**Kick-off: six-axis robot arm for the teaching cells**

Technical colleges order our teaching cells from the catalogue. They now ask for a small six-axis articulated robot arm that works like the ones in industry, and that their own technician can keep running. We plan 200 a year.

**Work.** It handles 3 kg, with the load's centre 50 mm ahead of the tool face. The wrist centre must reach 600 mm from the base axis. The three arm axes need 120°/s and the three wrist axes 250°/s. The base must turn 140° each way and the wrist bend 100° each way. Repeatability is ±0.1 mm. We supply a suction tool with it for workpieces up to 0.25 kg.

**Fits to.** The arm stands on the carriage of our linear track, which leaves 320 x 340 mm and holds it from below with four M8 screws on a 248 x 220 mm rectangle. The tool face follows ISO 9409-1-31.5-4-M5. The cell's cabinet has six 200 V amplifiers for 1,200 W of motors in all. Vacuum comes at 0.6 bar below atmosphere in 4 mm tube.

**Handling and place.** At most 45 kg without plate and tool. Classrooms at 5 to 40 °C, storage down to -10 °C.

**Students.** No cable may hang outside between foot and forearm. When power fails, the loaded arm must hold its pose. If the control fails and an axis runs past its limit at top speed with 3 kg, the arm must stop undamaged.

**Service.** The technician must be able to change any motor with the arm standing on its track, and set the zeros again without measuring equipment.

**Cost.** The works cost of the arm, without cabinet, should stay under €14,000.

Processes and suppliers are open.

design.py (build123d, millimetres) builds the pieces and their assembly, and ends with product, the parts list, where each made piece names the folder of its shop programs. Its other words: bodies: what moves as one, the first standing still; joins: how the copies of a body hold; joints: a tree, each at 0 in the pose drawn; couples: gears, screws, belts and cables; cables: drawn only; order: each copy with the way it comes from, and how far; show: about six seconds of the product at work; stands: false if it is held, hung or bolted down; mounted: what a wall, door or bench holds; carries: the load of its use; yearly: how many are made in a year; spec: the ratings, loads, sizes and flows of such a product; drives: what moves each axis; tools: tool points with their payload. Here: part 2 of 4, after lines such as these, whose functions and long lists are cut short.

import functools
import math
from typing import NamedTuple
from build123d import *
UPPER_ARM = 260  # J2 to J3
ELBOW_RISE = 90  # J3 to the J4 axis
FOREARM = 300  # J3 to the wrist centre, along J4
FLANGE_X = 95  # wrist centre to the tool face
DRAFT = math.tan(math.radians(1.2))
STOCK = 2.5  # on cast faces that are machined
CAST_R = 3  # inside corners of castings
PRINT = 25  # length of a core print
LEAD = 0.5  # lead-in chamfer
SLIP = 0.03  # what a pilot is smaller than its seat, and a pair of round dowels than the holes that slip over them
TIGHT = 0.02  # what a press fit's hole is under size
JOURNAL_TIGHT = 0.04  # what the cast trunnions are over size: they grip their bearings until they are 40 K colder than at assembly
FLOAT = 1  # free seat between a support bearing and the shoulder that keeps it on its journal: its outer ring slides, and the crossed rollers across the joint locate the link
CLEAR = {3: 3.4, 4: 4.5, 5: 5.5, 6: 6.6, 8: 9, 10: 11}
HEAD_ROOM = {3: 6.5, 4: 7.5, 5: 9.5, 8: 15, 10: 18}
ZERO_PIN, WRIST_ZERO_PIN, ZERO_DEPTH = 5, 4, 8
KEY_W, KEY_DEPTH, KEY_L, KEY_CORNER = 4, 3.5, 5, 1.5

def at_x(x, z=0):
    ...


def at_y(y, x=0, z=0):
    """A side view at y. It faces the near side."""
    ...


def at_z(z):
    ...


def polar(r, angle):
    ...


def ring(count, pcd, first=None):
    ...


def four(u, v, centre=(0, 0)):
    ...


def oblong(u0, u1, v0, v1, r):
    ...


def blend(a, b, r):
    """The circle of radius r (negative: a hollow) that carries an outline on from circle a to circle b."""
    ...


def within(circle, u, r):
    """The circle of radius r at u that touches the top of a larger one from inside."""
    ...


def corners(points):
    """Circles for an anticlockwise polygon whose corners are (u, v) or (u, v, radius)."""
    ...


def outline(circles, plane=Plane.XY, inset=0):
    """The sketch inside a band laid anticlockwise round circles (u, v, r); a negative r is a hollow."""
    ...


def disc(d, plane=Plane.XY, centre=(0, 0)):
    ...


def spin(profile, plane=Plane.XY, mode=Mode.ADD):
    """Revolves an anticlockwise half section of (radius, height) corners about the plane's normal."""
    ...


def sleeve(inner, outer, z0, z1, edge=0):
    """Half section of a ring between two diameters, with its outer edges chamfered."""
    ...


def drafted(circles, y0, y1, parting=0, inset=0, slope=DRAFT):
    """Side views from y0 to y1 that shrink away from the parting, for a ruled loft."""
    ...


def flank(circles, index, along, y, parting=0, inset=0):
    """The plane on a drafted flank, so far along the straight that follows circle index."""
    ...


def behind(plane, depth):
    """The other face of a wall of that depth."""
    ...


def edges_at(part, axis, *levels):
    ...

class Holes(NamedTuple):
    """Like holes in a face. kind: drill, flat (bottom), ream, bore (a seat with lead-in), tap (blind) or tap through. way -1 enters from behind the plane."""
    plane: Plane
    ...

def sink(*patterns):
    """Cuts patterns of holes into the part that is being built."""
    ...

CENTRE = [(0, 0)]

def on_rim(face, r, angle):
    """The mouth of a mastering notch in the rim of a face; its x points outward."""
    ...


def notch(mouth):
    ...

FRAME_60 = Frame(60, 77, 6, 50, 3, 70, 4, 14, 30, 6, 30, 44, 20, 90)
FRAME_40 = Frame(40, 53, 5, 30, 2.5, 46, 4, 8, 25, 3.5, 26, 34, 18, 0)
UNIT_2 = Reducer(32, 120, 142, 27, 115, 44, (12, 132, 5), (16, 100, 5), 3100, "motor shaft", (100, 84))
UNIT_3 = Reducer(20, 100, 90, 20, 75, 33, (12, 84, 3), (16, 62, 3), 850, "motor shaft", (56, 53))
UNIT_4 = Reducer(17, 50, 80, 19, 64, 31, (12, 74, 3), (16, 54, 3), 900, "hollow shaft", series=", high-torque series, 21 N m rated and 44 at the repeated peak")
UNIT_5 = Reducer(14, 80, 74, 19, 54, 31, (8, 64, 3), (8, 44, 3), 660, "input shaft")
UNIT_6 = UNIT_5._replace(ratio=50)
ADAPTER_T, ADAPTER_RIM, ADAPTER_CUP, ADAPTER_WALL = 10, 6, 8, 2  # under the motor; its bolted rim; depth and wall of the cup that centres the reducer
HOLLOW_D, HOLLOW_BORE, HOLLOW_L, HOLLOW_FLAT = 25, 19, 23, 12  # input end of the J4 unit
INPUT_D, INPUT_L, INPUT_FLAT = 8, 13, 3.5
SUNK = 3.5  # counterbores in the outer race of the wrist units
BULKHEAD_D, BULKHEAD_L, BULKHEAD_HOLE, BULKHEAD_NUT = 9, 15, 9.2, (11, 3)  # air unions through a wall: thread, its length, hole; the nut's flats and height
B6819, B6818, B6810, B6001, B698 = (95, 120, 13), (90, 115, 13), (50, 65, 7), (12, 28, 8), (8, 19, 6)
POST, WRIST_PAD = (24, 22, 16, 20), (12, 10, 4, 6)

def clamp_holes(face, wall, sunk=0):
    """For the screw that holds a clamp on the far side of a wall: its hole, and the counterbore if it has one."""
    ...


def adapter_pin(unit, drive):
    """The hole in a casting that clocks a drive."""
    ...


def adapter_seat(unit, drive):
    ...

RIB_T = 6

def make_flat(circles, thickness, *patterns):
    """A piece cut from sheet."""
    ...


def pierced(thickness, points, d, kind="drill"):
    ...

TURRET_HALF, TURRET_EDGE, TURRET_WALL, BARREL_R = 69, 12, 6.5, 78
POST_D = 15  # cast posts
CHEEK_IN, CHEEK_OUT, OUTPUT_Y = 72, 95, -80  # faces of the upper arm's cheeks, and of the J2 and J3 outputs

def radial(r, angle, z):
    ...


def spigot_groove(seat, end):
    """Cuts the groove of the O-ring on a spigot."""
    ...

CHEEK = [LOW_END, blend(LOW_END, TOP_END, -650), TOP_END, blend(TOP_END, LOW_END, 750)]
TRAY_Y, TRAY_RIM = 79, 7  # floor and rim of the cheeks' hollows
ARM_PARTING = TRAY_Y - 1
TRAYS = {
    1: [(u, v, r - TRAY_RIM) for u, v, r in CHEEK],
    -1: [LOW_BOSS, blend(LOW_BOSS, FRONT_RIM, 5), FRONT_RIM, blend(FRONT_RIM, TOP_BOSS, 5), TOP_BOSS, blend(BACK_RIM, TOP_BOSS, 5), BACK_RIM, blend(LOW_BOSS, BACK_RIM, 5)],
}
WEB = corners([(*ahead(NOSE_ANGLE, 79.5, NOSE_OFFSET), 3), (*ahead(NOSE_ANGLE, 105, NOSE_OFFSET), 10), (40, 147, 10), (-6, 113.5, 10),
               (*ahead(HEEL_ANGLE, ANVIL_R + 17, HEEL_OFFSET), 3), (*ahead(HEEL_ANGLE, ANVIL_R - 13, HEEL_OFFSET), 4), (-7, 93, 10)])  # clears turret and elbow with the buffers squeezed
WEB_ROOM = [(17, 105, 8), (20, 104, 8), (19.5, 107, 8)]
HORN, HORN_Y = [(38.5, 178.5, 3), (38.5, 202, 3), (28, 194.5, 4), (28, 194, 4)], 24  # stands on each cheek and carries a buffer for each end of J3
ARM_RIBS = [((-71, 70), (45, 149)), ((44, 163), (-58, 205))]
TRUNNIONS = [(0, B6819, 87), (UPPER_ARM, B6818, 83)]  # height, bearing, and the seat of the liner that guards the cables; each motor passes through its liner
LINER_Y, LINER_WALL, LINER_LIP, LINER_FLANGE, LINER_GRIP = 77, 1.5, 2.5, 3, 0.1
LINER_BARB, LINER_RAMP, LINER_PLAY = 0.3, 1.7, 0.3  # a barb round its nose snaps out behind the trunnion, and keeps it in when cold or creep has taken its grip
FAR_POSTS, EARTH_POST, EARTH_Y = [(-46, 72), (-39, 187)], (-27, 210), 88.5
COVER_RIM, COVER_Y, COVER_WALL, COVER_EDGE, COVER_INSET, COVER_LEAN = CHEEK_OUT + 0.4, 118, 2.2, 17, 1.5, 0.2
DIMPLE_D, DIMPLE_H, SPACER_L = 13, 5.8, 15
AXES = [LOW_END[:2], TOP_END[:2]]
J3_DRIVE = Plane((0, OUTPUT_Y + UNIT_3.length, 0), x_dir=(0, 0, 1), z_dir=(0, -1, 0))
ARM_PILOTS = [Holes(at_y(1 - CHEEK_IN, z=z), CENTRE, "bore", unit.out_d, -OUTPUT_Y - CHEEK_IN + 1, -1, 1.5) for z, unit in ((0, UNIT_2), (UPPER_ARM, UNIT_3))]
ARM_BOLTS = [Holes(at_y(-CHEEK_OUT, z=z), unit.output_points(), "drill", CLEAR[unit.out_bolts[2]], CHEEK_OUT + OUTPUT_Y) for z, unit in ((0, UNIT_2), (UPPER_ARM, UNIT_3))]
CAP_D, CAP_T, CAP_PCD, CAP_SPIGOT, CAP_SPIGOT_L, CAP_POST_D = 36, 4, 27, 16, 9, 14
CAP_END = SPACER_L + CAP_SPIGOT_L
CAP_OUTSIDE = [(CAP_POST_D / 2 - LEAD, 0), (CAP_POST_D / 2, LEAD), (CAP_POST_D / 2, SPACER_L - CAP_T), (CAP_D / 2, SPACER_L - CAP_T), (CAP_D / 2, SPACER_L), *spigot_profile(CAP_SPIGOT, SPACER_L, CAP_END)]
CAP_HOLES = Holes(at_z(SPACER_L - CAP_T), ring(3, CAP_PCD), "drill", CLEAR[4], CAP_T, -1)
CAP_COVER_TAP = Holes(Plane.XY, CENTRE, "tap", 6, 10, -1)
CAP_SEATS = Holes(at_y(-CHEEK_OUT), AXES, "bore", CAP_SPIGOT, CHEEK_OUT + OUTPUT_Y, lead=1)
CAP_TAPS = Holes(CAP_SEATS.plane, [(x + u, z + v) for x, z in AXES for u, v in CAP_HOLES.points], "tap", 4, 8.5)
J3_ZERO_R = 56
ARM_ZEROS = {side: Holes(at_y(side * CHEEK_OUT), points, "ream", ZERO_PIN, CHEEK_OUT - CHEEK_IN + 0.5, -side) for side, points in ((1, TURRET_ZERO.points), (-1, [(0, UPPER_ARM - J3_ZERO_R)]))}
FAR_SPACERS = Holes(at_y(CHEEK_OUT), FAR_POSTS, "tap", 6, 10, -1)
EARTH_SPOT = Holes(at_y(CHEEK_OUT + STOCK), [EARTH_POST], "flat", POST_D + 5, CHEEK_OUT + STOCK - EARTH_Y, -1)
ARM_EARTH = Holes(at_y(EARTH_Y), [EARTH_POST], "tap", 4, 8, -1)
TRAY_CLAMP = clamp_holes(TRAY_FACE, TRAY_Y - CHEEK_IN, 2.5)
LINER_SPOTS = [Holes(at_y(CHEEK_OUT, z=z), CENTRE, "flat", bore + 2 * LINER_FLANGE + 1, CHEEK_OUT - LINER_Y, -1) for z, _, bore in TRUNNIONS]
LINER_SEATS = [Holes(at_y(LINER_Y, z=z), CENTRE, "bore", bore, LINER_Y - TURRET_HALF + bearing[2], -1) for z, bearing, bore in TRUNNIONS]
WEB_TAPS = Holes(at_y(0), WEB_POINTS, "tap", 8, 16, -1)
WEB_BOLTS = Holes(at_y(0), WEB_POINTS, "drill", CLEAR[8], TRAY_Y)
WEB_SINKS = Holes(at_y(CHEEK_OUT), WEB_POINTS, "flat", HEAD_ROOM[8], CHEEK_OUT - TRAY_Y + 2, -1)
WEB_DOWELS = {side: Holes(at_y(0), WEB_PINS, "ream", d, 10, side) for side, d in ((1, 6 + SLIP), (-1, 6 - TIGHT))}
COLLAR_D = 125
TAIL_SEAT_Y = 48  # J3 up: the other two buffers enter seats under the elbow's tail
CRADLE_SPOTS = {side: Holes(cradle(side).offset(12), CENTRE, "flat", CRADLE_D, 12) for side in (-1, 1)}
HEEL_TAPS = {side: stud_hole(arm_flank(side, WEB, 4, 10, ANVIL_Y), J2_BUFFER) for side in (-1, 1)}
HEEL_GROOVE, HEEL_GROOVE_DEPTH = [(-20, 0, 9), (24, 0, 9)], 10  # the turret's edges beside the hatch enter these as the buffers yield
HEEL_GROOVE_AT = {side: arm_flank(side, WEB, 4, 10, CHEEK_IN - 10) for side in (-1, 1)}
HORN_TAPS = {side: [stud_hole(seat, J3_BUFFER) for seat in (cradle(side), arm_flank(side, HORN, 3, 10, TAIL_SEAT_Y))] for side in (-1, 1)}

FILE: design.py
@functools.cache
def arm_skin(side):
    """One half of the upper arm as cast: side -1 is the near one, which the drives are bolted to."""
    rim_y = CHEEK_OUT + STOCK
    with BuildPart() as part:
        loft(drafted(CHEEK, CHEEK_IN, rim_y, ARM_PARTING), ruled=True)
        fillet(edges_at(part, Axis.Y, CHEEK_IN), 1.5)
        for circles, end in ((WEB, -STOCK), (HORN, HORN_Y)):
            loft(drafted(circles, end, CHEEK_IN, CHEEK_IN, -DRAFT * CHEEK_IN), ruled=True)
            fillet([e for e in edges_at(part, Axis.Y, CHEEK_IN) if outline(circles, at_y(CHEEK_IN), -2).distance_to(e @ 0.5) < 0.01], 2.5)
        with BuildPart(mode=Mode.PRIVATE) as tray:
            loft(drafted(TRAYS[side], TRAY_Y, rim_y, rim_y, slope=2 * DRAFT), ruled=True)
            fillet(edges_at(tray, Axis.Y, TRAY_Y), 3)
            (x, z), (dx, dz) = ARM_ZEROS[side].points[0], (0, POST_D) if side < 0 else (-POST_D, 0)
            loft(drafted([(x, z, POST_D / 2), (x + dx, z + dz, POST_D / 2)], TRAY_Y - 1, rim_y + 1, TRAY_Y - 1, slope=2 * DRAFT), ruled=True, mode=Mode.SUBTRACT)
            if side < 0:
                for a, b in ARM_RIBS:
                    half, high, along = RIB_T / 2, CHEEK_OUT - 3 - TRAY_Y, Vector(b[0] - a[0], 0, b[1] - a[1])
                    section = [(half + 4, -1), (half + 4, 0), (half + 0.5, 0, 2.5), (half, high, 1.5), (-half, high, 1.5), (-half - 0.5, 0, 2.5), (-half - 4, 0), (-half - 4, -1)]
                    extrude(outline(corners(section), Plane((a[0], TRAY_Y, a[1]), Vector(0, 1, 0).cross(along), along)), along.length, dir=along, mode=Mode.SUBTRACT)
            else:
                for x, z in [*FAR_POSTS, EARTH_POST]:
                    spin([(0, -rim_y - 1), (POST_D / 2, -rim_y - 1), (POST_D / 2 + 0.7, -TRAY_Y - 2), (POST_D / 2 + 3, 0.5 - TRAY_Y), (0, 0.5 - TRAY_Y)], at_y(0, x, z), Mode.SUBTRACT)
        add(tray.part, mode=Mode.SUBTRACT)
        if side < 0:
            for z, unit in ((0, UNIT_2), (UPPER_ARM, UNIT_3)):
                spin([(0, OUTPUT_Y + STOCK), (unit.out_d / 2 - 4, OUTPUT_Y + STOCK, 3), (unit.out_d / 2 - 3, 1 - CHEEK_IN), (0, 1 - CHEEK_IN)], at_y(0, z=z), Mode.SUBTRACT)
        else:
            for z, (d, _, width), _ in TRUNNIONS:
                end = width + STOCK - TURRET_HALF
                spin([(0, -CHEEK_IN - 2), (d / 2 + 5.6, -CHEEK_IN - 2), (d / 2 + 5.5, -CHEEK_IN), (d / 2 + 2.9, -CHEEK_IN, 2.5), (d / 2 + 2.5, end), (0, end)], at_y(0, z=z))
    return part.part if side > 0 else mirror(part.part, Plane.XZ)


@functools.cache
def arm_rooms(side):
    ends = sorted(side * y for y in (-PRINT, CHEEK_OUT + PRINT))
    with BuildPart() as part:
        loft(drafted(WEB_ROOM, *ends, side * ARM_PARTING, -1), ruled=True)
        for z, _, bore in TRUNNIONS if side > 0 else ():
            spin([(0, -CHEEK_OUT - PRINT), (bore / 2 - STOCK - 1, -CHEEK_OUT - PRINT), (bore / 2 - STOCK + 0.3, 1 - TRAY_Y), (bore / 2 - STOCK - 0.7, PRINT - CHEEK_IN + 10), (0, PRINT - CHEEK_IN + 10)], at_y(0, z=z))
    return part.part


def cut_stops(side):
    extrude(outline(HEEL_GROOVE, HEEL_GROOVE_AT[side]), HEEL_GROOVE_DEPTH, both=True, mode=Mode.SUBTRACT)
    sink(HEEL_TAPS[side], CRADLE_SPOTS[side], *HORN_TAPS[side])


@functools.cache
def make_upper_arm():
    with BuildPart() as part:
        add(arm_skin(-1))
        add(arm_rooms(-1), mode=Mode.SUBTRACT)
        split(bisect_by=at_y(0))
        split(bisect_by=at_y(-CHEEK_OUT), keep=Keep.BOTTOM)
        sink(*ARM_PILOTS, *ARM_BOLTS, CAP_SEATS, CAP_TAPS, WEB_TAPS, WEB_DOWELS[-1], ARM_ZEROS[-1])
        cut_stops(-1)
    return part.part


def make_reducer_cap():
    with BuildPart() as part:
        spin([(0, 0), *CAP_OUTSIDE, (0, CAP_END)])
        spigot_groove(CAP_SPIGOT, CAP_END)
        sink(CAP_HOLES, CAP_COVER_TAP)
    return part.part


def trunnion_profile(bearing):
    """Journal, from the end of the trunnion to the shoulder, as (radius, y)."""
    r, end = (bearing[0] + JOURNAL_TIGHT) / 2, TURRET_HALF - bearing[2]
    return [(r - LEAD, end), (r, end + LEAD), (r, TURRET_HALF)]


@functools.cache
def make_support_arm():
    with BuildPart() as part:
        add(arm_skin(1))
        add(arm_rooms(1), mode=Mode.SUBTRACT)
        split(bisect_by=at_y(0), keep=Keep.BOTTOM)
        split(bisect_by=at_y(CHEEK_OUT))
        for z, bearing, _ in TRUNNIONS:
            journal, clear = [(r, -y) for r, y in trunnion_profile(bearing)], bearing[0] / 2 + 6
            spin([(0, journal[0][1]), *journal, (clear, -TURRET_HALF), (clear, 10 + journal[0][1]), (0, 10 + journal[0][1])], at_y(0, z=z), Mode.SUBTRACT)
        sink(FAR_SPACERS, EARTH_SPOT, ARM_EARTH, *TRAY_CLAMP, *LINER_SPOTS, *LINER_SEATS, WEB_BOLTS, WEB_SINKS, WEB_DOWELS[1], ARM_ZEROS[1])
        cut_stops(1)
    return part.part


def liner_profile(seat):
    """Outside and inside, from the nose to the flange and back. Its origin is under the flange."""
    r, bore, nose = (seat.d + LINER_GRIP) / 2, seat.d / 2 - LINER_WALL, -seat.depth - LINER_LIP
    barb, catch = r + LINER_BARB, -seat.depth - LINER_PLAY
    return [(r - LINER_BARB, nose), (barb, nose + LINER_RAMP), (barb, catch), (r, catch), (r, 0), (r + LINER_FLANGE, 0), (r + LINER_FLANGE, LINER_FLANGE)], [(bore, LINER_FLANGE, LINER_FLANGE), (bore, nose, 1)]


def make_liner(seat):
    outside, inside = liner_profile(seat)
    with BuildPart() as part:
        spin(outside + inside)
    return part.part


def make_j2_liner():
    return make_liner(LINER_SEATS[0])


def make_j3_liner():
    return make_liner(LINER_SEATS[1])


@functools.cache
def arm_cover_body(side, wall=0, skirt=0):
    """The cover's outside, or with wall its inside, which skirt draws on past the rim."""
    top, floor = COVER_Y - wall, COVER_Y - DIMPLE_H - wall
    with BuildPart() as part:
        loft([outline(CHEEK, at_y(side * y), COVER_INSET + wall + COVER_LEAN * (y - CHEEK_OUT)) for y in (COVER_RIM - skirt, top)], ruled=True)
        fillet(edges_at(part, Axis.Y, side * top), COVER_EDGE - wall)
        for x, z in AXES if side < 0 else FAR_POSTS:
            r = DIMPLE_D / 2 + 0.85 * wall
            spin([(0, floor), (r, floor, 1 + wall), (r + 1.5, top, 3.5 - wall), (r + 6, top), (r + 6, top + 1), (0, top + 1)], Plane((x, 0, z), z_dir=(0, side, 0)), Mode.SUBTRACT)
    return part.part


COVER_HOLES = {side: Holes(at_y(side * (COVER_Y - DIMPLE_H)), points, "drill", CLEAR[6], COVER_WALL + 1, -side) for side, points in ((-1, AXES), (1, FAR_POSTS))}


def make_arm_cover(side):
    with BuildPart() as part:
        add(arm_cover_body(side))
        add(arm_cover_body(side, COVER_WALL, 1), mode=Mode.SUBTRACT)
        sink(COVER_HOLES[side])
    return part.part


def make_near_arm_cover():
    return make_arm_cover(-1)


def make_far_arm_cover():
    return make_arm_cover(1)


# ---------------------------------------------------------------- elbow; its origin is on J3
ELBOW_HALF, ELBOW_WALL, ELBOW_FRONT, ELBOW_BARREL = 66, 7, 54, 64
ELBOW_BOSS = {-1: 51, 1: 61.5}  # round the reducer and round the support bearing
ROOF, TAIL_Z = (45, -80, 233), 22
SHELL = [(0, 0, ELBOW_BARREL), (77, 35, -20), within(ROOF, 47, 10), ROOF, within(ROOF, -100, 12), (-100, TAIL_Z + 12, 12), (-71, TAIL_Z - 8, -8)]
CEILING = (*ROOF[:2], ROOF[2] - ELBOW_WALL)
SHELL_ROOM = [(14, 35, 6), (36, 64, 6), (36, 118, 6), within(CEILING, 20, 6), CEILING, within(CEILING, -80, 6), (-99, 72, 6), (-99, 52, 6), (-88, 43, 6)]
SIDE_EDGE = (*ROOF[:2], ROOF[2] - 4.5)
SIDE_PLATES = {side: [front, within(SIDE_EDGE, 38, 6), SIDE_EDGE, within(SIDE_EDGE, -100, 7.5), (-100, 34, 7.5), (x, 30.5, 4), (0, 0, -ELBOW_BOSS[side] - 1)] for side, front, x in ((-1, (39, 42, 5), -48), (1, (44, 52, 5), -60))}
SIDE_T, SIDE_POINTS = 2, {side: [(37, 137), (-101, 89), (-101, 33), front] for side, front in ((-1, (37, 45)), (1, (43, 54)))}
J3_WALL_T, FRONT_STEP = 14, 28
J4 = at_x(ELBOW_FRONT, ELBOW_RISE)
GEAR_M, PINION_Z, WHEEL_Z, GEAR_W, GEAR_HUB, GEAR_BACKLASH = 1, 26, 42, 8, 6.5, 0.1  # spur pair of J4; the pinion passes through its motor's pilot
PINION_AT = (-GEAR_M * (PINION_Z + WHEEL_Z) / 2, 0)
J4_MOTOR = Plane(J4.from_local_coords(PINION_AT), x_dir=(0, 0, 1), z_dir=(1, 0, 0))
MOTOR_WINDOW = oblong(-56, 13, -27, 27, 13)
J4_PLATE_D, J4_PLATE_T = 122, 6
COLLAR_L, COLLAR_PCD, COLLAR_SUNK = 26, 115, 11.5
GEAR_ROOM_D, GEAR_ROOM_L, COLLAR_SEAT, COLLAR_HOLE = 102, 16, 24, 46
COLLAR = J4.offset(J4_PLATE_T)
J4_DRIVE = COLLAR.offset(COLLAR_SEAT)
COLLAR_POINTS, COLLAR_PINS = ring(4, COLLAR_PCD), ring(2, COLLAR_PCD)
COLLAR_PIN, COLLAR_PIN_LAND = (4, 16), 1  # a round dowel and a diamond pin, whose lands let the holes' distance stray by 0.06
SCALE_W, SCALE_T, SCALE_Z, SCALE_SPAN, SCALE_SCREWS = 15, 1, 12, 38, 28  # the bright strip on the collar; degrees to each side
TUBE_D, TUBE_BORE, TUBE_L, TUBE_FLANGE, TUBE_FLANGE_T = 18, 15.5, 66, 44, 2  # guards the cables in the J4 unit
TUBE_SEAL = (TUBE_D, 24, 3)  # shuts the grease of the gear room off from the elbow
J4_STOP_R, J4_PIN, J4_GROOVE = 52, (8, 22), (9, 7)  # a pin in the forearm runs in a groove of the collar
J4_BUFFER, J4_BUFFER_CORE, J4_BUFFER_R = (26, 16, 8), (20, 12, 7), 50.5  # lies across the groove, in a wider pocket: the pin pushes either steel end, and the other bears on the pocket
J4_BUFFER_GRIP = 0.2  # the pocket is so much shorter, and holds it by this preload

J3_POCKET = Holes(at_y(-TURRET_HALF), CENTRE, "bore", UNIT_3.od + 2 * ADAPTER_WALL + 0.5, TURRET_HALF + J3_DRIVE.origin.Y + ADAPTER_RIM)
J3_SEAT, J3_PIN = [holes(UNIT_3, J3_DRIVE)._replace(depth=J3_WALL_T + 1) for holes in (adapter_seat, adapter_pin)]
J3_TAPS = Holes(J3_SEAT.plane, UNIT_3.outer_points(), "tap", 3, 10)
J3_BEARING = Holes(at_y(TURRET_HALF), CENTRE, "bore", B6818[1] + SLIP, B6818[2] + FLOAT, -1)
FRONT_WALL = 12
FRONT_FACE = Plane((ELBOW_FRONT, 42, 100), x_dir=(0, 0, 1), z_dir=(1, 0, 0))  # behind it the harness is held between J3 and J4
FRONT_CLAMP = clamp_holes(FRONT_FACE, FRONT_WALL, 5)
EYE_TAP = Holes(at_z(ROOF[1] + ROOF[2]), [(40, 0)], "tap", 10, 17)  # for an M10 eye bolt: from it the arm, as it stands, hangs within 6 degrees of upright
SIDE_TAPS = {side: Holes(at_y(side * ELBOW_HALF), SIDE_POINTS[side], "tap", 4, 8, -side) for side in (1, -1)}
ELBOW_ZERO = Holes(at_y(-ELBOW_HALF), [(0, -J3_ZERO_R)], "ream", ZERO_PIN, ZERO_DEPTH)
TAIL_SEATS = Holes(at_z(TAIL_Z - 1), [(-82, side * TAIL_SEAT_Y) for side in (1, -1)], "flat", 26, 9, -1)
FRONT_TAPS = Holes(J4, COLLAR_POINTS, "tap", 4, 10)
FRONT_DOWELS = Holes(J4, COLLAR_PINS, "ream", COLLAR_PIN[0] - TIGHT, 6)
SIDE_HOLES = {side: pierced(SIDE_T, points, CLEAR[4]) for side, points in SIDE_POINTS.items()}
SIDE_EARTH = pierced(SIDE_T, [(-50, 96)], CLEAR[4])


@functools.cache
def elbow_skin():
    side, boss = ELBOW_HALF + STOCK, TURRET_HALF + STOCK
    with BuildPart() as part:
        loft(drafted(SHELL, -side, side), ruled=True)
        fillet(edges_at(part, Axis.Y, -side, side), 5)
        for way, r in ELBOW_BOSS.items():
            spin([(0, ELBOW_HALF - 5), (r + 1.1, ELBOW_HALF - 5), (r + 1, ELBOW_HALF), (r, boss), (0, boss)], Plane((0, 0, 0), z_dir=(0, way, 0)))
    return part.part


@functools.cache
def elbow_room():
    end, seat, inner = TURRET_HALF + PRINT, J3_SEAT.plane.origin.Y, ELBOW_BARREL - ELBOW_WALL - 2
    wall, shoulder, hub, far_hub = -seat - J3_WALL_T, B6818[2] + 5 - TURRET_HALF, inner + 1, ELBOW_BOSS[1] + 1.5
    with BuildPart() as part:
        loft(drafted(SHELL_ROOM, -end, end, inset=-1), ruled=True)
        spin([(0, shoulder), (inner, shoulder, 4), (inner, wall, 4), (0, wall)], at_y(0))
        spin([(0, wall), (hub, wall, 3), (hub, end + 1), (0, end + 1)], at_y(0), Mode.SUBTRACT)
        spin([(0, -end - 1), (far_hub, -end - 1), (far_hub, shoulder, 3), (0, shoulder)], at_y(0), Mode.SUBTRACT)
        near, far, passage = J3_POCKET.d / 2 - STOCK, B6818[1] / 2 - 3.5, J3_SEAT.d / 2 - STOCK
        spin([(0, -end), (far - 1, -end), (far, shoulder + 2), (passage, shoulder + 2), (passage, STOCK - seat), (near, STOCK - seat, 3), (near - 1, end), (0, end)], at_y(0))
    return part.part


@functools.cache
def make_elbow_housing():
    with BuildPart() as part:
        add(elbow_skin())
        add(elbow_room(), mode=Mode.SUBTRACT)
        for side, r in ELBOW_BOSS.items():
            spin([(r, ELBOW_HALF), (200, ELBOW_HALF), (200, CHEEK_OUT), (0, CHEEK_OUT), (0, TURRET_HALF), (r, TURRET_HALF)], Plane((0, 0, 0), z_dir=(0, side, 0)), Mode.SUBTRACT)
        with Locations((ELBOW_FRONT, 0, FRONT_STEP)):
            Box(10, 200, 200, align=(Align.MIN, Align.CENTER, Align.MIN), mode=Mode.SUBTRACT)
        extrude(outline(MOTOR_WINDOW, J4), -14, mode=Mode.SUBTRACT)
        sink(J3_POCKET, J3_SEAT, J3_TAPS, J3_PIN, J3_BEARING, ELBOW_ZERO, TAIL_SEATS, *SIDE_TAPS.values(), FRONT_TAPS, FRONT_DOWELS, *FRONT_CLAMP, EYE_TAP)
    return part.part


def make_near_elbow_cover():
    return make_flat(SIDE_PLATES[-1], SIDE_T, SIDE_HOLES[-1])


def make_far_elbow_cover():
    return make_flat(SIDE_PLATES[1], SIDE_T, SIDE_HOLES[1], SIDE_EARTH)


def motor_screws(frame):
    return ring(4, frame.pcd) if frame is FRAME_60 else ring(2, frame.pcd, 45)


J4_PLATE_SEAL = Holes(at_z(J4_PLATE_T), CENTRE, "bore", TUBE_SEAL[1], TUBE_SEAL[2])
J4_PLATE_PROFILE = [(TUBE_D / 2 + 0.1, 0), (J4_PLATE_D / 2 - LEAD, 0), (J4_PLATE_D / 2, LEAD), (J4_PLATE_D / 2, J4_PLATE_T), (TUBE_D / 2 + 0.1, J4_PLATE_T)]  # its bore steadies the cable tube
J4_PLATE_HOLES = [
    Holes(Plane.XY, [PINION_AT], "bore", FRAME_40.pilot, J4_PLATE_T, -1),
    Holes(Plane.XY, COLLAR_POINTS, "drill", CLEAR[4], J4_PLATE_T, -1),
    Holes(Plane.XY, COLLAR_PINS, "ream", COLLAR_PIN[0], J4_PLATE_T, -1),
    Holes(Plane.XY, [(PINION_AT[0] - v, u) for u, v in motor_screws(FRAME_40)], "tap through", FRAME_40.screw, J4_PLATE_T, -1),
]


def make_j4_motor_plate():
    with BuildPart() as part:
        spin(J4_PLATE_PROFILE)
        sink(J4_PLATE_SEAL, *J4_PLATE_HOLES)
    return part.part


COLLAR_OUTSIDE = [(COLLAR_D / 2 - 1.5, 0), (COLLAR_D / 2, 1.5), (COLLAR_D / 2, COLLAR_L - LEAD), (COLLAR_D / 2 - LEAD, COLLAR_L)]
COLLAR_PILOT = [(UNIT_4.od / 2 + LEAD, COLLAR_L), (UNIT_4.od / 2, COLLAR_L - LEAD), (UNIT_4.od / 2, COLLAR_SEAT), (COLLAR_HOLE / 2, COLLAR_SEAT)]
COLLAR_ROOM = [(COLLAR_HOLE / 2, GEAR_ROOM_L), (GEAR_ROOM_D / 2, GEAR_ROOM_L), (GEAR_ROOM_D / 2, 0)]
COLLAR_FRONT_HOLES = [
    Holes(at_z(COLLAR_L), COLLAR_POINTS, "flat", HEAD_ROOM[4], COLLAR_SUNK),
    Holes(at_z(COLLAR_L), COLLAR_POINTS, "drill", CLEAR[4], COLLAR_L),
    Holes(at_z(COLLAR_SEAT), UNIT_4.outer_points(), "tap through", 3, COLLAR_SEAT - GEAR_ROOM_L),
]
COLLAR_BACK_HOLES = [Holes(Plane.XY, COLLAR_PINS, "ream", COLLAR_PIN[0], 6, -1), Holes(at_z(GEAR_ROOM_L), [PINION_AT], "flat", 10, 4, -1)]
SCALE_TAPS = [Holes(radial(COLLAR_D / 2, 180 + a, SCALE_Z), CENTRE, "tap", 4, 5.5) for a in (SCALE_SCREWS, -SCALE_SCREWS)]
GREASE_TAPS = [Holes(radial(COLLAR_D / 2, angle, SCALE_Z - 1), CENTRE, "tap through", 6, (COLLAR_D - GEAR_ROOM_D) / 2 + 0.5) for angle in (0, 120)]  # to fill and to vent the gear room
J4_POCKET = oblong((J4_BUFFER_GRIP - J4_BUFFER[0]) / 2, (J4_BUFFER[0] - J4_BUFFER_GRIP) / 2, J4_BUFFER_R - J4_BUFFER[1] / 2 - 0.2, J4_BUFFER_R + J4_BUFFER[1] / 2 + 0.2, 1.8)
COLLAR_NOTCH = on_rim(at_z(COLLAR_L), COLLAR_D / 2, 0)


def make_collar():
    with BuildPart() as part:
        spin(COLLAR_OUTSIDE + COLLAR_PILOT + COLLAR_ROOM)
        spin(sleeve(2 * J4_STOP_R - J4_GROOVE[0], 2 * J4_STOP_R + J4_GROOVE[0], COLLAR_L - J4_GROOVE[1], COLLAR_L), mode=Mode.SUBTRACT)
        extrude(outline(J4_POCKET, at_z(COLLAR_L)), J4_BUFFER[2], dir=(0, 0, -1), mode=Mode.SUBTRACT)
        notch(COLLAR_NOTCH)
        sink(*COLLAR_FRONT_HOLES, *COLLAR_BACK_HOLES, *SCALE_TAPS, *GREASE_TAPS)
    return part.part


def make_collar_strip():
    with BuildPart() as part:
        section = outline(corners(sleeve(COLLAR_D, COLLAR_D + 2 * SCALE_T, SCALE_Z - SCALE_W / 2, SCALE_Z + SCALE_W / 2)), Plane.XZ.rotated((0, 0, 180 - SCALE_SPAN)))
        revolve(section, Axis.Z, 2 * SCALE_SPAN)
        sink(*[Holes(tap.plane.offset(SCALE_T), CENTRE, "drill", CLEAR[4], 2 * SCALE_T) for tap in SCALE_TAPS])
    return part.part


WHEEL_HUB_D, PINION_HUB_D = 35, 18


def set_screw_holes(r, z, bore):
    """Every hub has two set screws: one on the shaft's flat, and one square to it."""
    return [Holes(radial(r, angle, z), CENTRE, "tap through", 3, r - bore / 2 + 1) for angle in (0, 90)]


def gear_profile(teeth, bore, hub):
    tip, top = GEAR_M * (teeth + 2) / 2, GEAR_W + GEAR_HUB
    return [(tip, 0), (tip, GEAR_W), (hub / 2, GEAR_W), (hub / 2, top)], [(bore / 2 + 0.3, top), (bore / 2, top - 0.3), (bore / 2, 0)]


def make_spur_gear(teeth, bore, hub):
    pitch_r, alpha = GEAR_M * teeth / 2, math.radians(20)
    base, tip, root = pitch_r * math.cos(alpha), pitch_r + GEAR_M, pitch_r - 1.25 * GEAR_M

    def flank_point(r, side):
        roll = math.acos(min(1, base / r))
        half = (math.pi * GEAR_M / 2 + GEAR_BACKLASH) / (2 * pitch_r) - math.tan(alpha) + alpha + math.tan(roll) - roll
        return polar(r, 180 / teeth + side * math.degrees(half))

    outside, inside = gear_profile(teeth, bore, hub)
    with BuildPart() as part:
        spin(outside + inside)
        with BuildSketch(mode=Mode.PRIVATE) as gap:
            with BuildLine():
                for side in (1, -1):
                    ThreePointArc(*[flank_point(r, side) for r in (base, pitch_r, tip + 0.1)])
                Polyline(flank_point(base, 1), flank_point(root, 1), flank_point(root, -1), flank_point(base, -1))
                Line(flank_point(tip + 0.1, 1), flank_point(tip + 0.1, -1))
            make_face()
        with BuildSketch(), PolarLocations(0, teeth):
            add(gap.sketch)
        extrude(amount=GEAR_W, mode=Mode.SUBTRACT)
        sink(*set_screw_holes(hub / 2, GEAR_W + GEAR_HUB / 2, bore))
    return part.part


def make_j4_wheel():
    return make_spur_gear(WHEEL_Z, HOLLOW_D, WHEEL_HUB_D)


def make_j4_pinion():
    return make_spur_gear(PINION_Z, FRAME_40.shaft, PINION_HUB_D)


TUBE_OUTSIDE = [(TUBE_FLANGE / 2 - 0.05, 0), (TUBE_FLANGE / 2 - 0.05, TUBE_FLANGE_T), (TUBE_D / 2, TUBE_FLANGE_T), (TUBE_D / 2, TUBE_L - 0.3), (TUBE_D / 2 - 0.3, TUBE_L)]
TUBE_INSIDE = [(TUBE_BORE / 2 + LEAD, TUBE_L), (TUBE_BORE / 2, TUBE_L - LEAD), (TUBE_BORE / 2, 1), (TUBE_BORE / 2 + 1, 0)]


def make_cable_tube():
    with BuildPart() as part:
        spin(TUBE_OUTSIDE + TUBE_INSIDE)
    return part.part


# ---------------------------------------------------------------- forearm; its origin is the wrist centre
def capsule(nose, x, z, corner, bow):
    """Side view with a round nose on the wrist axis and a bowed rear end."""
    upper, lower = (x, z, corner), (x, -z, corner)
    return [(0, 0, nose), upper, blend(upper, lower, bow), lower]


FORE = capsule(49.5, -161, 44.5, 9, 125)
FORE_HALF, FORE_WALL, FORE_ROOM = 52, 7, 37
ROOT_X = COLLAR.origin.X + COLLAR_L + 1 - FOREARM
J4_FACE_X = J4_DRIVE.origin.X + UNIT_4.length - FOREARM
ROOT = [(62, ROOT_X + 11, 20), (57, ROOT_X + 23, 30), (52, -156)]  # (radius, x) from the skirt to the neck
NECK_X, NECK_HALF = -191, 46
CUP_D, ROOT_T, ROOT_HOLE, PILOT_L = 83, 8, 40, 4
FORK_X, FORK_HALF, FORK_BOSS_R, FORK_BOSS_Y, FORK_WINDOW = -76, 44, 42, 32, 70
FORK_PLATE_W, FORK_PLATE_H, FORK_PLATE_T = 78, 87, 1.5
FORK_BEVEL_Z, FORK_BEVEL_ANGLE = 45, 35  # above and below that plate the wall falls back, so the tool flange passes while the bumpers of J5 yield
PULLEY_Z, BELT_PITCH, BELT_L, BELT_W, BELT_T = 24, 3, 300, 6, 1.3  # HTD 3M
PULLEY_R = round(PULLEY_Z * BELT_PITCH / math.pi / 2 - 0.38, 2)
PULLEY_W, PULLEY_FLANGE_D, PULLEY_FLANGE_T, PULLEY_BOSS_D, PULLEY_BOSS_L, GROOVE_R, GROOVE_H = 8, 27, 1, 11, 1.5, 1, 1.2
MOTOR_Y, MOTOR_Z = 44, 20.5
MOTOR_X = -math.sqrt(((BELT_L - PULLEY_Z * BELT_PITCH) / 2) ** 2 - MOTOR_Z ** 2)
SLIDE_T, SLIDE_ENDS, SLIDE_SLOT = 5, (-39, 27.5), 1.5  # motor plates: thickness, screws from the shaft, travel each way
BAY = oblong(-147, -89, -41.5, 41.5, 6)
LEDGE = oblong(-160, -77, -41.5, 41.5, 11)
LID_RIM, LID_CROWN = (44, -155, 39.5, 8, 110), (38, -129, 32, 6, 110)
LID = capsule(*LID_RIM)
LID_TERRACE = [(11, -147), (12.5, -139)]  # the step in its rear slope: height and x of both edges
LID_Y, LID_WALL, LID_EDGE, DOME_D, DOME_H, DOME_FOOT = 74.5, 2.2, 3.5, 66, 5, 1.5
LID_REAR, GATE_W, GATE_L = LID[2][0] - LID[2][2], 10, 2.5  # the cover is gated under its rim at the rear
GATE_RELIEF, GATE_RELIEF_DEPTH = [(LID_REAR + GATE_L / 2, s * GATE_W / 2, 2) for s in (1, -1)], 0.8  # in the forearm, under the gate's vestige
LID_POINTS, EAR_R, NOTCH_R = [(x, s * z) for x, z in ((-109, 45.5), (-14, 43.5)) for s in (1, -1)], 4.2, 3.6
CLIP_L, CLIP_W, CLIP_H, CLIP_SCREWS, CLIP_TUBE = 22, 14, 12, 13, (-5, 3.5)  # the white block that leads the air tube
J5_DRIVE = Plane((0, -57, 0), x_dir=(1, 0, 0), z_dir=(0, 1, 0))
WRIST_MOTORS = {side: Plane((MOTOR_X, side * MOTOR_Y, -side * MOTOR_Z), x_dir=(-1, 0, 0), z_dir=(0, side, 0)) for side in (-1, 1)}  # near: J5, far: J6
CLIP = flank(FORE, 0, 48, 4 - FORE_HALF)
AIR_OUTLET = flank(FORE, 0, 150, 15)

ROOT_CUP = Holes(at_x(ROOT_X), CENTRE, "flat", CUP_D, J4_FACE_X - PILOT_L - ROOT_X, -1)
ROOT_PILOT = Holes(at_x(J4_FACE_X - PILOT_L), CENTRE, "bore", UNIT_4.out_d, PILOT_L, -1)
ROOT_TUBE = Holes(at_x(J4_FACE_X), CENTRE, "bore", TUBE_FLANGE, TUBE_FLANGE_T, -1)
ROOT_PASSAGE = Holes(at_x(J4_FACE_X), CENTRE, "flat", ROOT_HOLE, ROOT_T + STOCK + 1, -1)
ROOT_BOLTS = Holes(at_x(J4_FACE_X), UNIT_4.output_points(), "drill", CLEAR[3], ROOT_T + STOCK, -1)
ROOT_FACE = Holes(at_x(J4_FACE_X + ROOT_T + 4), CENTRE, "flat", 64, 4)
J5_POCKET = Holes(at_y(-FORE_HALF), CENTRE, "bore", UNIT_5.od, FORE_HALF + J5_DRIVE.origin.Y + UNIT_5.race_l)
J5_TAPS = Holes(J5_DRIVE.offset(UNIT_5.race_l), UNIT_5.outer_points(), "tap through", 3, -J5_DRIVE.origin.Y - UNIT_5.race_l - FORK_BOSS_Y, -1)
J5_BEARING = Holes(at_y(FORE_HALF), CENTRE, "bore", B6810[1] + SLIP, B6810[2] + 1 + FLOAT, -1)
FORK_BORES = {side: Holes(at_y(side * FORE_HALF), CENTRE, "flat", d, FORE_HALF - FORK_BOSS_Y + 1, -side) for side, d in ((-1, 56), (1, 61))}
ROOT_PIN = Holes(at_x(ROOT_X), [polar(J4_STOP_R, 270)], "ream", J4_PIN[0] - TIGHT, J4_PIN[1] - J4_GROOVE[1] - 0.5, -1)

ROOT_NOTCH = on_rim(behind(at_x(ROOT_X), 0), ROOT[0][0], 0)
FORK_ZERO = Holes(at_y(FORE_HALF), [(37, 0)], "ream", WRIST_ZERO_PIN, FORE_HALF - FORK_BOSS_Y + 0.5, -1)
LID_TAPS = {side: Holes(at_y(side * FORE_HALF), LID_POINTS, "tap", 3, 5.5, -side) for side in (1, -1)}
SLIDE_TAPS = {side: Holes(at_y(side * MOTOR_Y), [(MOTOR_X + x, -side * MOTOR_Z) for x in SLIDE_ENDS], "tap through", 4, MOTOR_Y - FORE_ROOM, -side) for side in (1, -1)}
FORK_TAPS = Holes(at_x(FORK_X), four(25, 35), "tap through", 3, FORE_WALL)
FORK_PADS = Holes(at_x(FORK_X), four(15, 37), "tap through", WRIST_PAD[2], FORE_WALL)  # for the bumpers of J5
CLIP_TAPS = Holes(CLIP, ring(2, CLIP_SCREWS, 0), "tap", 3, 6)
AIR_HOLE = Holes(AIR_OUTLET, CENTRE, "drill", BULKHEAD_HOLE, FORE_WALL + 0.5)


@functools.cache
def forearm_skin():
    side = FORE_HALF + STOCK
    with BuildPart() as part:
        spin([(0, ROOT_X - STOCK - 4.5), (ROOT[0][0], ROOT_X - STOCK), *ROOT, (0, ROOT[-1][1])], at_x(0))
        with BuildSketch(mode=Mode.PRIVATE) as flats:
            add(outline(corners([(NECK_X + 2, NECK_HALF, 3), (FORK_X, NECK_HALF), (FORK_X, COLLAR_D / 2), (NECK_X - 2, COLLAR_D / 2)])))
            mirror(about=Plane.XZ)
        extrude(flats.sketch, COLLAR_D / 2, both=True, mode=Mode.SUBTRACT)
        loft(drafted(FORE, -side, side), ruled=True)
        fillet(edges_at(part, Axis.Y, -side, side), 4)
    return part.part


@functools.cache
def forearm_room():
    end, wall_x, floor_x = FORE_HALF + PRINT, FORK_X - FORE_WALL, J4_FACE_X + ROOT_T + STOCK
    with BuildPart() as fork:
        back = FORK_X - (75 - FORK_BEVEL_Z) * math.tan(math.radians(FORK_BEVEL_ANGLE))
        gap = corners([(75, -75, 4), (75, 75, 4), (back, 75, 4), (FORK_X, FORK_BEVEL_Z, CAST_R), (FORK_X, -FORK_BEVEL_Z, CAST_R), (back, -75, 4)])
        extrude(outline(gap, at_y(FORK_HALF)), 2 * FORK_HALF)
        fillet(edges_at(fork, Axis.Y, -FORK_HALF, FORK_HALF), 3)
        for side in (1, -1):
            spin([(0, FORK_BOSS_Y), (FORK_BOSS_R - 0.5, FORK_BOSS_Y, 2), (FORK_BOSS_R, FORK_HALF + 1), (0, FORK_HALF + 1)], Plane((0, 0, 0), z_dir=(0, side, 0)), Mode.SUBTRACT)
    with BuildPart() as part:
        loft(drafted(FORE, -FORE_ROOM, FORE_ROOM, inset=FORE_WALL), ruled=True)
        split(bisect_by=at_x(wall_x), keep=Keep.BOTTOM)
        loft(drafted(BAY, -end, end, inset=STOCK - 1, slope=DRAFT / 2), ruled=True)
        cup, passage = CUP_D / 2 - STOCK, ROOT_HOLE / 2 - STOCK
        spin([(0, ROOT_X - PRINT), (cup, ROOT_X - PRINT), (cup, J4_FACE_X - PILOT_L - STOCK, 3), (passage, J4_FACE_X - PILOT_L - STOCK), (passage, floor_x), (FORE_ROOM - 1, floor_x, 2), (FORE_ROOM - 1, -160), (0, -160)], at_x(0))
        extrude(disc(FORK_WINDOW, at_x(wall_x - 1)), FORE_WALL + 2)
        add(fork.part)
        spin(sleeve(0, FORK_BORES[-1].d - 2 * STOCK, -end, end), at_y(0))
    return part.part


@functools.cache
def make_forearm():
    with BuildPart() as part:
        add(forearm_skin())
        add(forearm_room(), mode=Mode.SUBTRACT)
        split(bisect_by=at_x(ROOT_X))
        for side in (1, -1):
            extrude(outline(FORE, at_y(side * FORE_HALF), -1), 2 * STOCK, dir=(0, side, 0), mode=Mode.SUBTRACT)
            extrude(outline(LEDGE, at_y(side * MOTOR_Y)), 10, dir=(0, side, 0), mode=Mode.SUBTRACT)
            extrude(outline(GATE_RELIEF, at_y(side * FORE_HALF)), GATE_RELIEF_DEPTH, dir=(0, -side, 0), mode=Mode.SUBTRACT)
        extrude(outline(BAY, at_y(0)), FORE_HALF, both=True, mode=Mode.SUBTRACT)
        sink(ROOT_CUP, ROOT_PILOT, ROOT_TUBE, ROOT_PASSAGE, ROOT_BOLTS, ROOT_FACE, J5_POCKET, J5_TAPS, J5_BEARING, *FORK_BORES.values(), *LID_TAPS.values(), *SLIDE_TAPS.values(), FORK_TAPS, FORK_PADS, ROOT_PIN, FORK_ZERO, CLIP_TAPS, AIR_HOLE)
        notch(ROOT_NOTCH)
    return part.part


def lid_section(z, wall, rear=None):
    nose, x, *rest = [a + (b - a) * z / (LID_Y - FORE_HALF) for a, b in zip(LID_RIM, LID_CROWN)]
    return outline(capsule(nose, (rear or x) + 0.4 * wall, *rest), at_z(z), wall)


@functools.cache
def lid_body(wall=0):
    """The blue cover's outside, or with wall its inside, lying on its rim."""
    top = LID_Y - FORE_HALF - wall
    sections = [lid_section(0, wall), *[lid_section(z - wall, wall, x - 0.8 * wall) for z, x in LID_TERRACE], lid_section(top, wall)]
    with BuildPart() as part:
        loft(sections, ruled=True)
        fillet(edges_at(part, Axis.Z, top), LID_EDGE - wall)
        r = DOME_D / 2 - wall / 2
        spin([(0, top - 1), (r + 2, top - 1), (r + 2, top), (r, top, DOME_FOOT + wall), (r - 3, top + DOME_H - 1.5, 6), (r / 3, top + DOME_H, 60), (0, top + DOME_H)])
        for point in LID_POINTS:
            floor = -1 if wall else LID_WALL
            if not wall:
                spin([(0, 0), (EAR_R, 0), (EAR_R - 0.1, LID_WALL), (0, LID_WALL)], Plane((*point, 0)))
            spin([(0, floor), (NOTCH_R + wall, floor), (NOTCH_R + wall + 0.7, top + 1), (0, top + 1)], Plane((*point, 0)), Mode.SUBTRACT)
    return part.part


LID_HOLES = pierced(LID_WALL, LID_POINTS, CLEAR[3])


@functools.cache
def make_wrist_cover():
    with BuildPart() as part:
        add(lid_body())
        add(lid_body(LID_WALL), mode=Mode.SUBTRACT)
        sink(LID_HOLES)
    return part.part


FORK_PLATE = oblong(-FORK_PLATE_W / 2, FORK_PLATE_W / 2, -FORK_PLATE_H / 2, FORK_PLATE_H / 2, 6)
FORK_PLATE_HOLES = [pierced(FORK_PLATE_T, FORK_TAPS.points, CLEAR[3]), pierced(FORK_PLATE_T, FORK_PADS.points, CLEAR[4])]


def make_fork_plate():
    return make_flat(FORK_PLATE, FORK_PLATE_T, *FORK_PLATE_HOLES)


SLIDE_EDGE = [(-SLIDE_ENDS[0], 0, 6.5), (17, 17, 3.5), (-17, 17, 3.5), (-SLIDE_ENDS[1], 0, 6.5), (-17, -17, 3.5), (17, -17, 3.5)]
SLIDE_SLOTS = [[(-x - SLIDE_SLOT, 0, CLEAR[4] / 2), (-x + SLIDE_SLOT, 0, CLEAR[4] / 2)] for x in SLIDE_ENDS]
SLIDE_PILOT = pierced(SLIDE_T, CENTRE, FRAME_40.pilot + 0.2)
SLIDE_MOTOR_TAPS = pierced(SLIDE_T, motor_screws(FRAME_40), FRAME_40.screw, "tap through")


def make_wrist_motor_plate():
    with BuildPart() as part:
        extrude(outline(SLIDE_EDGE), SLIDE_T, dir=(0, 0, 1))
        extrude([outline(slot) for slot in SLIDE_SLOTS], SLIDE_T, dir=(0, 0, 1), mode=Mode.SUBTRACT)
        sink(SLIDE_PILOT, SLIDE_MOTOR_TAPS)
    return part.part


PULLEY_OUTSIDE = [(PULLEY_BOSS_D / 2, -PULLEY_FLANGE_T - PULLEY_BOSS_L), (PULLEY_BOSS_D / 2, -PULLEY_FLANGE_T), (PULLEY_FLANGE_D / 2, -PULLEY_FLANGE_T), (PULLEY_FLANGE_D / 2, 0), (PULLEY_R, 0), (PULLEY_R, PULLEY_W)]
PULLEY_INSIDE = [(INPUT_D / 2 + 0.3, PULLEY_W), (INPUT_D / 2, PULLEY_W - 0.3), (INPUT_D / 2, PULLEY_OUTSIDE[0][1])]
PULLEY_TAPS = set_screw_holes(PULLEY_R, PULLEY_W / 2, INPUT_D)


def make_pulley():
    with BuildPart() as part:
        spin(PULLEY_OUTSIDE + PULLEY_INSIDE)
        with BuildSketch(), PolarLocations(PULLEY_R - GROOVE_H + GROOVE_R + 1, PULLEY_Z):
            SlotCenterToCenter(2, 2 * GROOVE_R)
        extrude(amount=PULLEY_W, mode=Mode.SUBTRACT)
        sink(*PULLEY_TAPS)
    return part.part


CLIP_HOLES = [Holes(at_z(CLIP_H), CLIP_TAPS.points, "flat", HEAD_ROOM[3], 3.2), pierced(CLIP_H, CLIP_TAPS.points, CLEAR[3])]
CLIP_WAY = Holes(at_x(CLIP_L / 2), [CLIP_TUBE], "drill", 4.2, CLIP_L)
CLIP_EDGE = oblong(-CLIP_L / 2, CLIP_L / 2, CLIP_TUBE[0] - 4, CLIP_TUBE[0] - 4 + CLIP_W, 2)


def make_tube_block():
    return make_flat(CLIP_EDGE, CLIP_H, *CLIP_HOLES, CLIP_WAY)


# ---------------------------------------------------------------- wrist and tool; their origin is the wrist centre
BALL_R, NOSE_R, NOSE_X, WRIST_HALF, WRIST_CLEAR_R, GEAR_BORE = 44, 40, 60, 30, 45, 30
J6_DRIVE = at_x(NOSE_X - 6)
J6_FACE = J6_DRIVE.offset(UNIT_6.length)
TOOL_FACE = at_x(FLANGE_X)
TRUNNION = Plane((0, WRIST_HALF, 0), x_dir=(1, 0, 0), z_dir=(0, 1, 0))
TRUNNION_L, TRUNNION_SPIGOT, TRUNNION_LIP_D, TRUNNION_POINTS = 28.5, 6, 53, ring(4, 38)
THRUST_Z = TRUNNION_L - 1  # the shoulder that takes the mitre gear's thrust
MITRE_M, MITRE_Z, MITRE_FACE, MITRE_BACK, MITRE_HUB_D, MITRE_SCREW = 1.25, 20, 5.5, 25, 20, 19.5
CROSS_Y0, CROSS_Y1, CROSS_FLAT_L = 10, 68, 11
BELT_Y = WRIST_HALF + THRUST_Z + PULLEY_BOSS_L + PULLEY_FLANGE_T  # where the pulleys' teeth begin
J5_OUTPUT = J5_DRIVE.offset(UNIT_5.length)

WRIST_PILOT = Holes(at_y(-WRIST_HALF), CENTRE, "bore", UNIT_5.out_d, WRIST_HALF + J5_OUTPUT.origin.Y)
WRIST_BOLTS = Holes(J5_OUTPUT, UNIT_5.output_points()[1:-1], "drill", CLEAR[3], 9, -1)  # six of the eight: two lie behind the room of the mitre gears
WRIST_SINKS = Holes(TRUNNION, WRIST_BOLTS.points, "flat", 6, WRIST_HALF - J5_OUTPUT.origin.Y - 8)
WRIST_BORE = Holes(J5_OUTPUT, CENTRE, "bore", GEAR_BORE, WRIST_HALF - J5_OUTPUT.origin.Y, -1)
TRUNNION_SEAT = Holes(TRUNNION, CENTRE, "bore", GEAR_BORE, TRUNNION_SPIGOT)
TRUNNION_TAPS = Holes(TRUNNION, TRUNNION_POINTS, "tap", 3, 7)
J6_POCKET = Holes(at_x(NOSE_X), CENTRE, "bore", UNIT_6.od, NOSE_X - J6_DRIVE.origin.X)
J6_PASSAGE = Holes(J6_DRIVE, CENTRE, "bore", B6001[1] + SLIP, J6_DRIVE.origin.X - 2)
MITRE_PORT = Holes(at_x(-BALL_R), CENTRE, "tap", 6, 8, -1)  # greases the mitre gears, whose room sealed bearings shut
MITRE_WAY = Holes(at_x(-BALL_R), CENTRE, "drill", 4, BALL_R - GEAR_BORE / 2 + 1, -1)
J6_TAPS = Holes(J6_DRIVE, UNIT_6.outer_points(), "tap", 3, 6)
WRIST_ZERO = Holes(at_y(WRIST_HALF), FORK_ZERO.points, "ream", WRIST_ZERO_PIN, ZERO_DEPTH, -1)
NOSE_NOTCH = on_rim(at_x(NOSE_X), NOSE_R - KEY_CORNER, 0)  # runs right through the rim


@functools.cache
def wrist_skin():
    front, flat = NOSE_X + STOCK, WRIST_HALF + STOCK
    with BuildPart() as part:
        with BuildSketch(Plane.XZ):
            with BuildLine():
                ball = CenterArc((0, 0), BALL_R, 86, 94)
                Polyline(ball @ 1, (front + 3, 0), (front, NOSE_R - 0.2), ball @ 0)
            make_face()
        revolve(axis=Axis.X)
        for side in (1, -1):
            spin([(0, flat), (WRIST_CLEAR_R - STOCK, flat, 3), (WRIST_CLEAR_R - STOCK + 1, BALL_R + 5), (0, BALL_R + 5)], Plane((0, 0, 0), z_dir=(0, side, 0)), Mode.SUBTRACT)
    return part.part


@functools.cache
def make_wrist_body():
    with BuildPart() as part:
        add(wrist_skin())
        split(bisect_by=at_x(NOSE_X), keep=Keep.BOTTOM)
        for side in (1, -1):
            extrude(disc(2 * WRIST_CLEAR_R, at_y(side * WRIST_HALF)), BALL_R, dir=(0, side, 0), mode=Mode.SUBTRACT)
        sink(WRIST_PILOT, WRIST_BORE, WRIST_BOLTS, WRIST_SINKS, TRUNNION_SEAT, TRUNNION_TAPS, J6_POCKET, J6_PASSAGE, J6_TAPS, WRIST_ZERO, MITRE_PORT, MITRE_WAY)
        notch(NOSE_NOTCH)
    return part.part


JOURNAL_R, SPIGOT_R, LIP_Z = (B6810[0] + TIGHT) / 2, (GEAR_BORE - SLIP) / 2, FORE_HALF - 1 - WRIST_HALF
TRUNNION_OUTSIDE = [(SPIGOT_R - LEAD, -TRUNNION_SPIGOT), (SPIGOT_R, LEAD - TRUNNION_SPIGOT), (SPIGOT_R, 0), (JOURNAL_R - 0.3, 0), (JOURNAL_R - 0.3, LIP_Z - B6810[2] - 1), (JOURNAL_R, LIP_Z - B6810[2] - 0.5), (JOURNAL_R, LIP_Z), (TRUNNION_LIP_D / 2, LIP_Z), (TRUNNION_LIP_D / 2, TRUNNION_L)]
SPACER_BORE = 16.5
CROSS_SEAT_R = (B698[1] - TIGHT / 2) / 2
TRUNNION_INSIDE = [(SPACER_BORE / 2, TRUNNION_L), (SPACER_BORE / 2, THRUST_Z), (CROSS_SEAT_R, THRUST_Z), (CROSS_SEAT_R, LEAD - TRUNNION_SPIGOT), (CROSS_SEAT_R + LEAD, -TRUNNION_SPIGOT)]
TRUNNION_HOLES = [Holes(at_z(TRUNNION_L), TRUNNION_POINTS, "flat", HEAD_ROOM[3], SUNK), pierced(TRUNNION_L, TRUNNION_POINTS, CLEAR[3])]
CROSS_BEARINGS = (MITRE_BACK - WRIST_HALF, THRUST_Z - B698[2])
BEARING_SPACER_L = CROSS_BEARINGS[1] - CROSS_BEARINGS[0] - B698[2]
BEARING_SPACER = sleeve(SPACER_BORE, B698[1] - 0.1, 0, BEARING_SPACER_L, 0.3)


def make_wrist_trunnion():
    with BuildPart() as part:
        spin(TRUNNION_OUTSIDE + TRUNNION_INSIDE)
        sink(*TRUNNION_HOLES)
    return part.part


def make_bearing_spacer():
    with BuildPart() as part:
        spin(BEARING_SPACER)
    return part.part


def flatten(distance, z0, z1):
    """Cuts a flat on the +x side of a shaft."""
    with Locations((distance, 0, z0)):
        Box(5, 30, z1 - z0, align=(Align.MIN, Align.CENTER, Align.MIN), mode=Mode.SUBTRACT)


CROSS_L = CROSS_Y1 - CROSS_Y0
CROSS_PROFILE = sleeve(0, INPUT_D - 0.01, 0, CROSS_L, LEAD)
CROSS_FLATS = [(0, CROSS_FLAT_L + 2), (CROSS_L - CROSS_FLAT_L + 2, CROSS_L)]


def make_cross_shaft():
    with BuildPart() as part:
        spin(CROSS_PROFILE)
        for z0, z1 in CROSS_FLATS:
            flatten(INPUT_FLAT, z0, z1)
    return part.part


J6_SHAFT_HEAD, J6_SHAFT_D, J6_SHAFT_END = 36, 18, J6_DRIVE.origin.X - 1  # it carries the driven mitre gear and its steady bearing, and bottoms on the unit's input shaft
J6_SHAFT = [(INPUT_D / 2 - 0.005 - LEAD, CROSS_Y0), (INPUT_D / 2 - 0.005, CROSS_Y0 + LEAD), (INPUT_D / 2 - 0.005, MITRE_BACK), (B6001[0] / 2 - LEAD, MITRE_BACK), (B6001[0] / 2 + 0.005, MITRE_BACK + LEAD),
            (B6001[0] / 2 + 0.005, J6_SHAFT_HEAD), (J6_SHAFT_D / 2, J6_SHAFT_HEAD), (J6_SHAFT_D / 2, J6_SHAFT_END)]
J6_SHAFT_SOCKET = Holes(at_z(J6_SHAFT_END), CENTRE, "bore", INPUT_D, INPUT_L - 1, lead=0.3)
J6_SHAFT_SCREW = J6_SHAFT_END - INPUT_L / 2
J6_SHAFT_TAPS = set_screw_holes(J6_SHAFT_D / 2, J6_SHAFT_SCREW, INPUT_D)
J6_SHAFT_FLAT = MITRE_BACK - 2


def make_j6_input_shaft():
    with BuildPart() as part:
        spin([(0, CROSS_Y0), *J6_SHAFT, (0, J6_SHAFT_END)])
        flatten(INPUT_FLAT, CROSS_Y0, J6_SHAFT_FLAT)
        sink(J6_SHAFT_SOCKET, *J6_SHAFT_TAPS)
    return part.part


# Tool face to ISO 9409-1-31.5-4-M5.
FLANGE_D, FLANGE_SKIRT, FLANGE_T, ISO_BOSS, ISO_BOSS_H, ISO_RECESS, ISO_RECESS_H, ISO_PCD = 70, 11, FLANGE_X - J6_FACE.origin.X, 40, 4, 20, 6, 31.5
FLANGE_RIM = FLANGE_T - ISO_BOSS_H
FLANGE_LINE = (-3, 0.9, 0.5)  # the fine groove round the middle of the bright ring: from, width and depth
FLANGE_OUTSIDE = [(FLANGE_D / 2 - LEAD, -FLANGE_SKIRT), (FLANGE_D / 2, LEAD - FLANGE_SKIRT), (FLANGE_D / 2, FLANGE_RIM - 1), (FLANGE_D / 2 - 1, FLANGE_RIM), (ISO_BOSS / 2, FLANGE_RIM), (ISO_BOSS / 2, FLANGE_T - LEAD), (ISO_BOSS / 2 - LEAD, FLANGE_T)]
FLANGE_RECESS = Holes(at_z(FLANGE_T), CENTRE, "bore", ISO_RECESS, ISO_RECESS_H)
FLANGE_PILOT = Holes(at_z(-FLANGE_SKIRT), CENTRE, "bore", UNIT_6.out_d, FLANGE_SKIRT, -1)
FLANGE_SINKS = Holes(at_z(FLANGE_T), UNIT_6.output_points(), "flat", 6, ISO_BOSS_H + 3.2)
FLANGE_NOTCH = on_rim(behind(Plane.XY, FLANGE_SKIRT), FLANGE_D / 2, 0)
FLANGE_HOLES = [FLANGE_SINKS, pierced(FLANGE_RIM, UNIT_6.output_points(), CLEAR[3]), pierced(FLANGE_T, ring(4, ISO_PCD), 5, "tap through"), Holes(at_z(FLANGE_T), [polar(ISO_PCD / 2, 90)], "ream", 5, 7)]


def make_tool_flange():
    with BuildPart() as part:
        spin([(0, -FLANGE_SKIRT), *FLANGE_OUTSIDE, (0, FLANGE_T)])
        start, width, depth = FLANGE_LINE
        spin(sleeve(FLANGE_D - 2 * depth, FLANGE_D + 1, start, start + width), mode=Mode.SUBTRACT)
        sink(FLANGE_RECESS, FLANGE_PILOT, *FLANGE_HOLES)
        notch(FLANGE_NOTCH)
    return part.part


MOUNT_D, MOUNT_L, MOUNT_SPIGOT, STUB_D, STUB_L, STUB_FLAT = 46, 14, 5, 16, 9, 7
HOLDER_D, HOLDER_L, HOLDER_SCREW = 48, 19, 5
PORT_Z, PORT_FLAT = 13.5, 22.5  # the union's gasket seats on a flat
STEM_D, STEM_L, SUCKER_D, SUCKER_L = 7, 11, 16, 11
HOLDER = TOOL_FACE.offset(MOUNT_L)
MOUNT_OUTSIDE = [((ISO_RECESS - SLIP) / 2 - LEAD, -MOUNT_SPIGOT), ((ISO_RECESS - SLIP) / 2, LEAD - MOUNT_SPIGOT), ((ISO_RECESS - SLIP) / 2, 0), (MOUNT_D / 2, 0), (MOUNT_D / 2, MOUNT_L), ((STUB_D - SLIP) / 2, MOUNT_L), ((STUB_D - SLIP) / 2, MOUNT_L + STUB_L - LEAD), ((STUB_D - SLIP) / 2 - LEAD, MOUNT_L + STUB_L)]
MOUNT_HOLES = [Holes(at_z(MOUNT_L), ring(4, ISO_PCD), "flat", HEAD_ROOM[5], 5.5), pierced(MOUNT_L, ring(4, ISO_PCD), CLEAR[5])]
TOOL_PIN = (5, 12)
MOUNT_PIN = Holes(Plane.XY, FLANGE_HOLES[-1].points, "ream", TOOL_PIN[0] - TIGHT, MOUNT_L, -1)
HOLDER_OUTSIDE = sleeve(0, HOLDER_D, 0, HOLDER_L, 1)
HOLDER_BORE = Holes(Plane.XY, CENTRE, "bore", STUB_D, STUB_L + 0.5, -1)
HOLDER_CUP = Holes(at_z(HOLDER_L), CENTRE, "tap", 5, 5)
HOLDER_CLAMP = Holes(radial(HOLDER_D / 2, 180, HOLDER_SCREW), CENTRE, "tap through", 4, (HOLDER_D - STUB_D) / 2 + 0.5)
HOLDER_PORT = [Holes(radial(PORT_FLAT, 0, PORT_Z), CENTRE, "tap", 6, 7), Holes(radial(PORT_FLAT, 0, PORT_Z), CENTRE, "drill", 2.5, PORT_FLAT)]
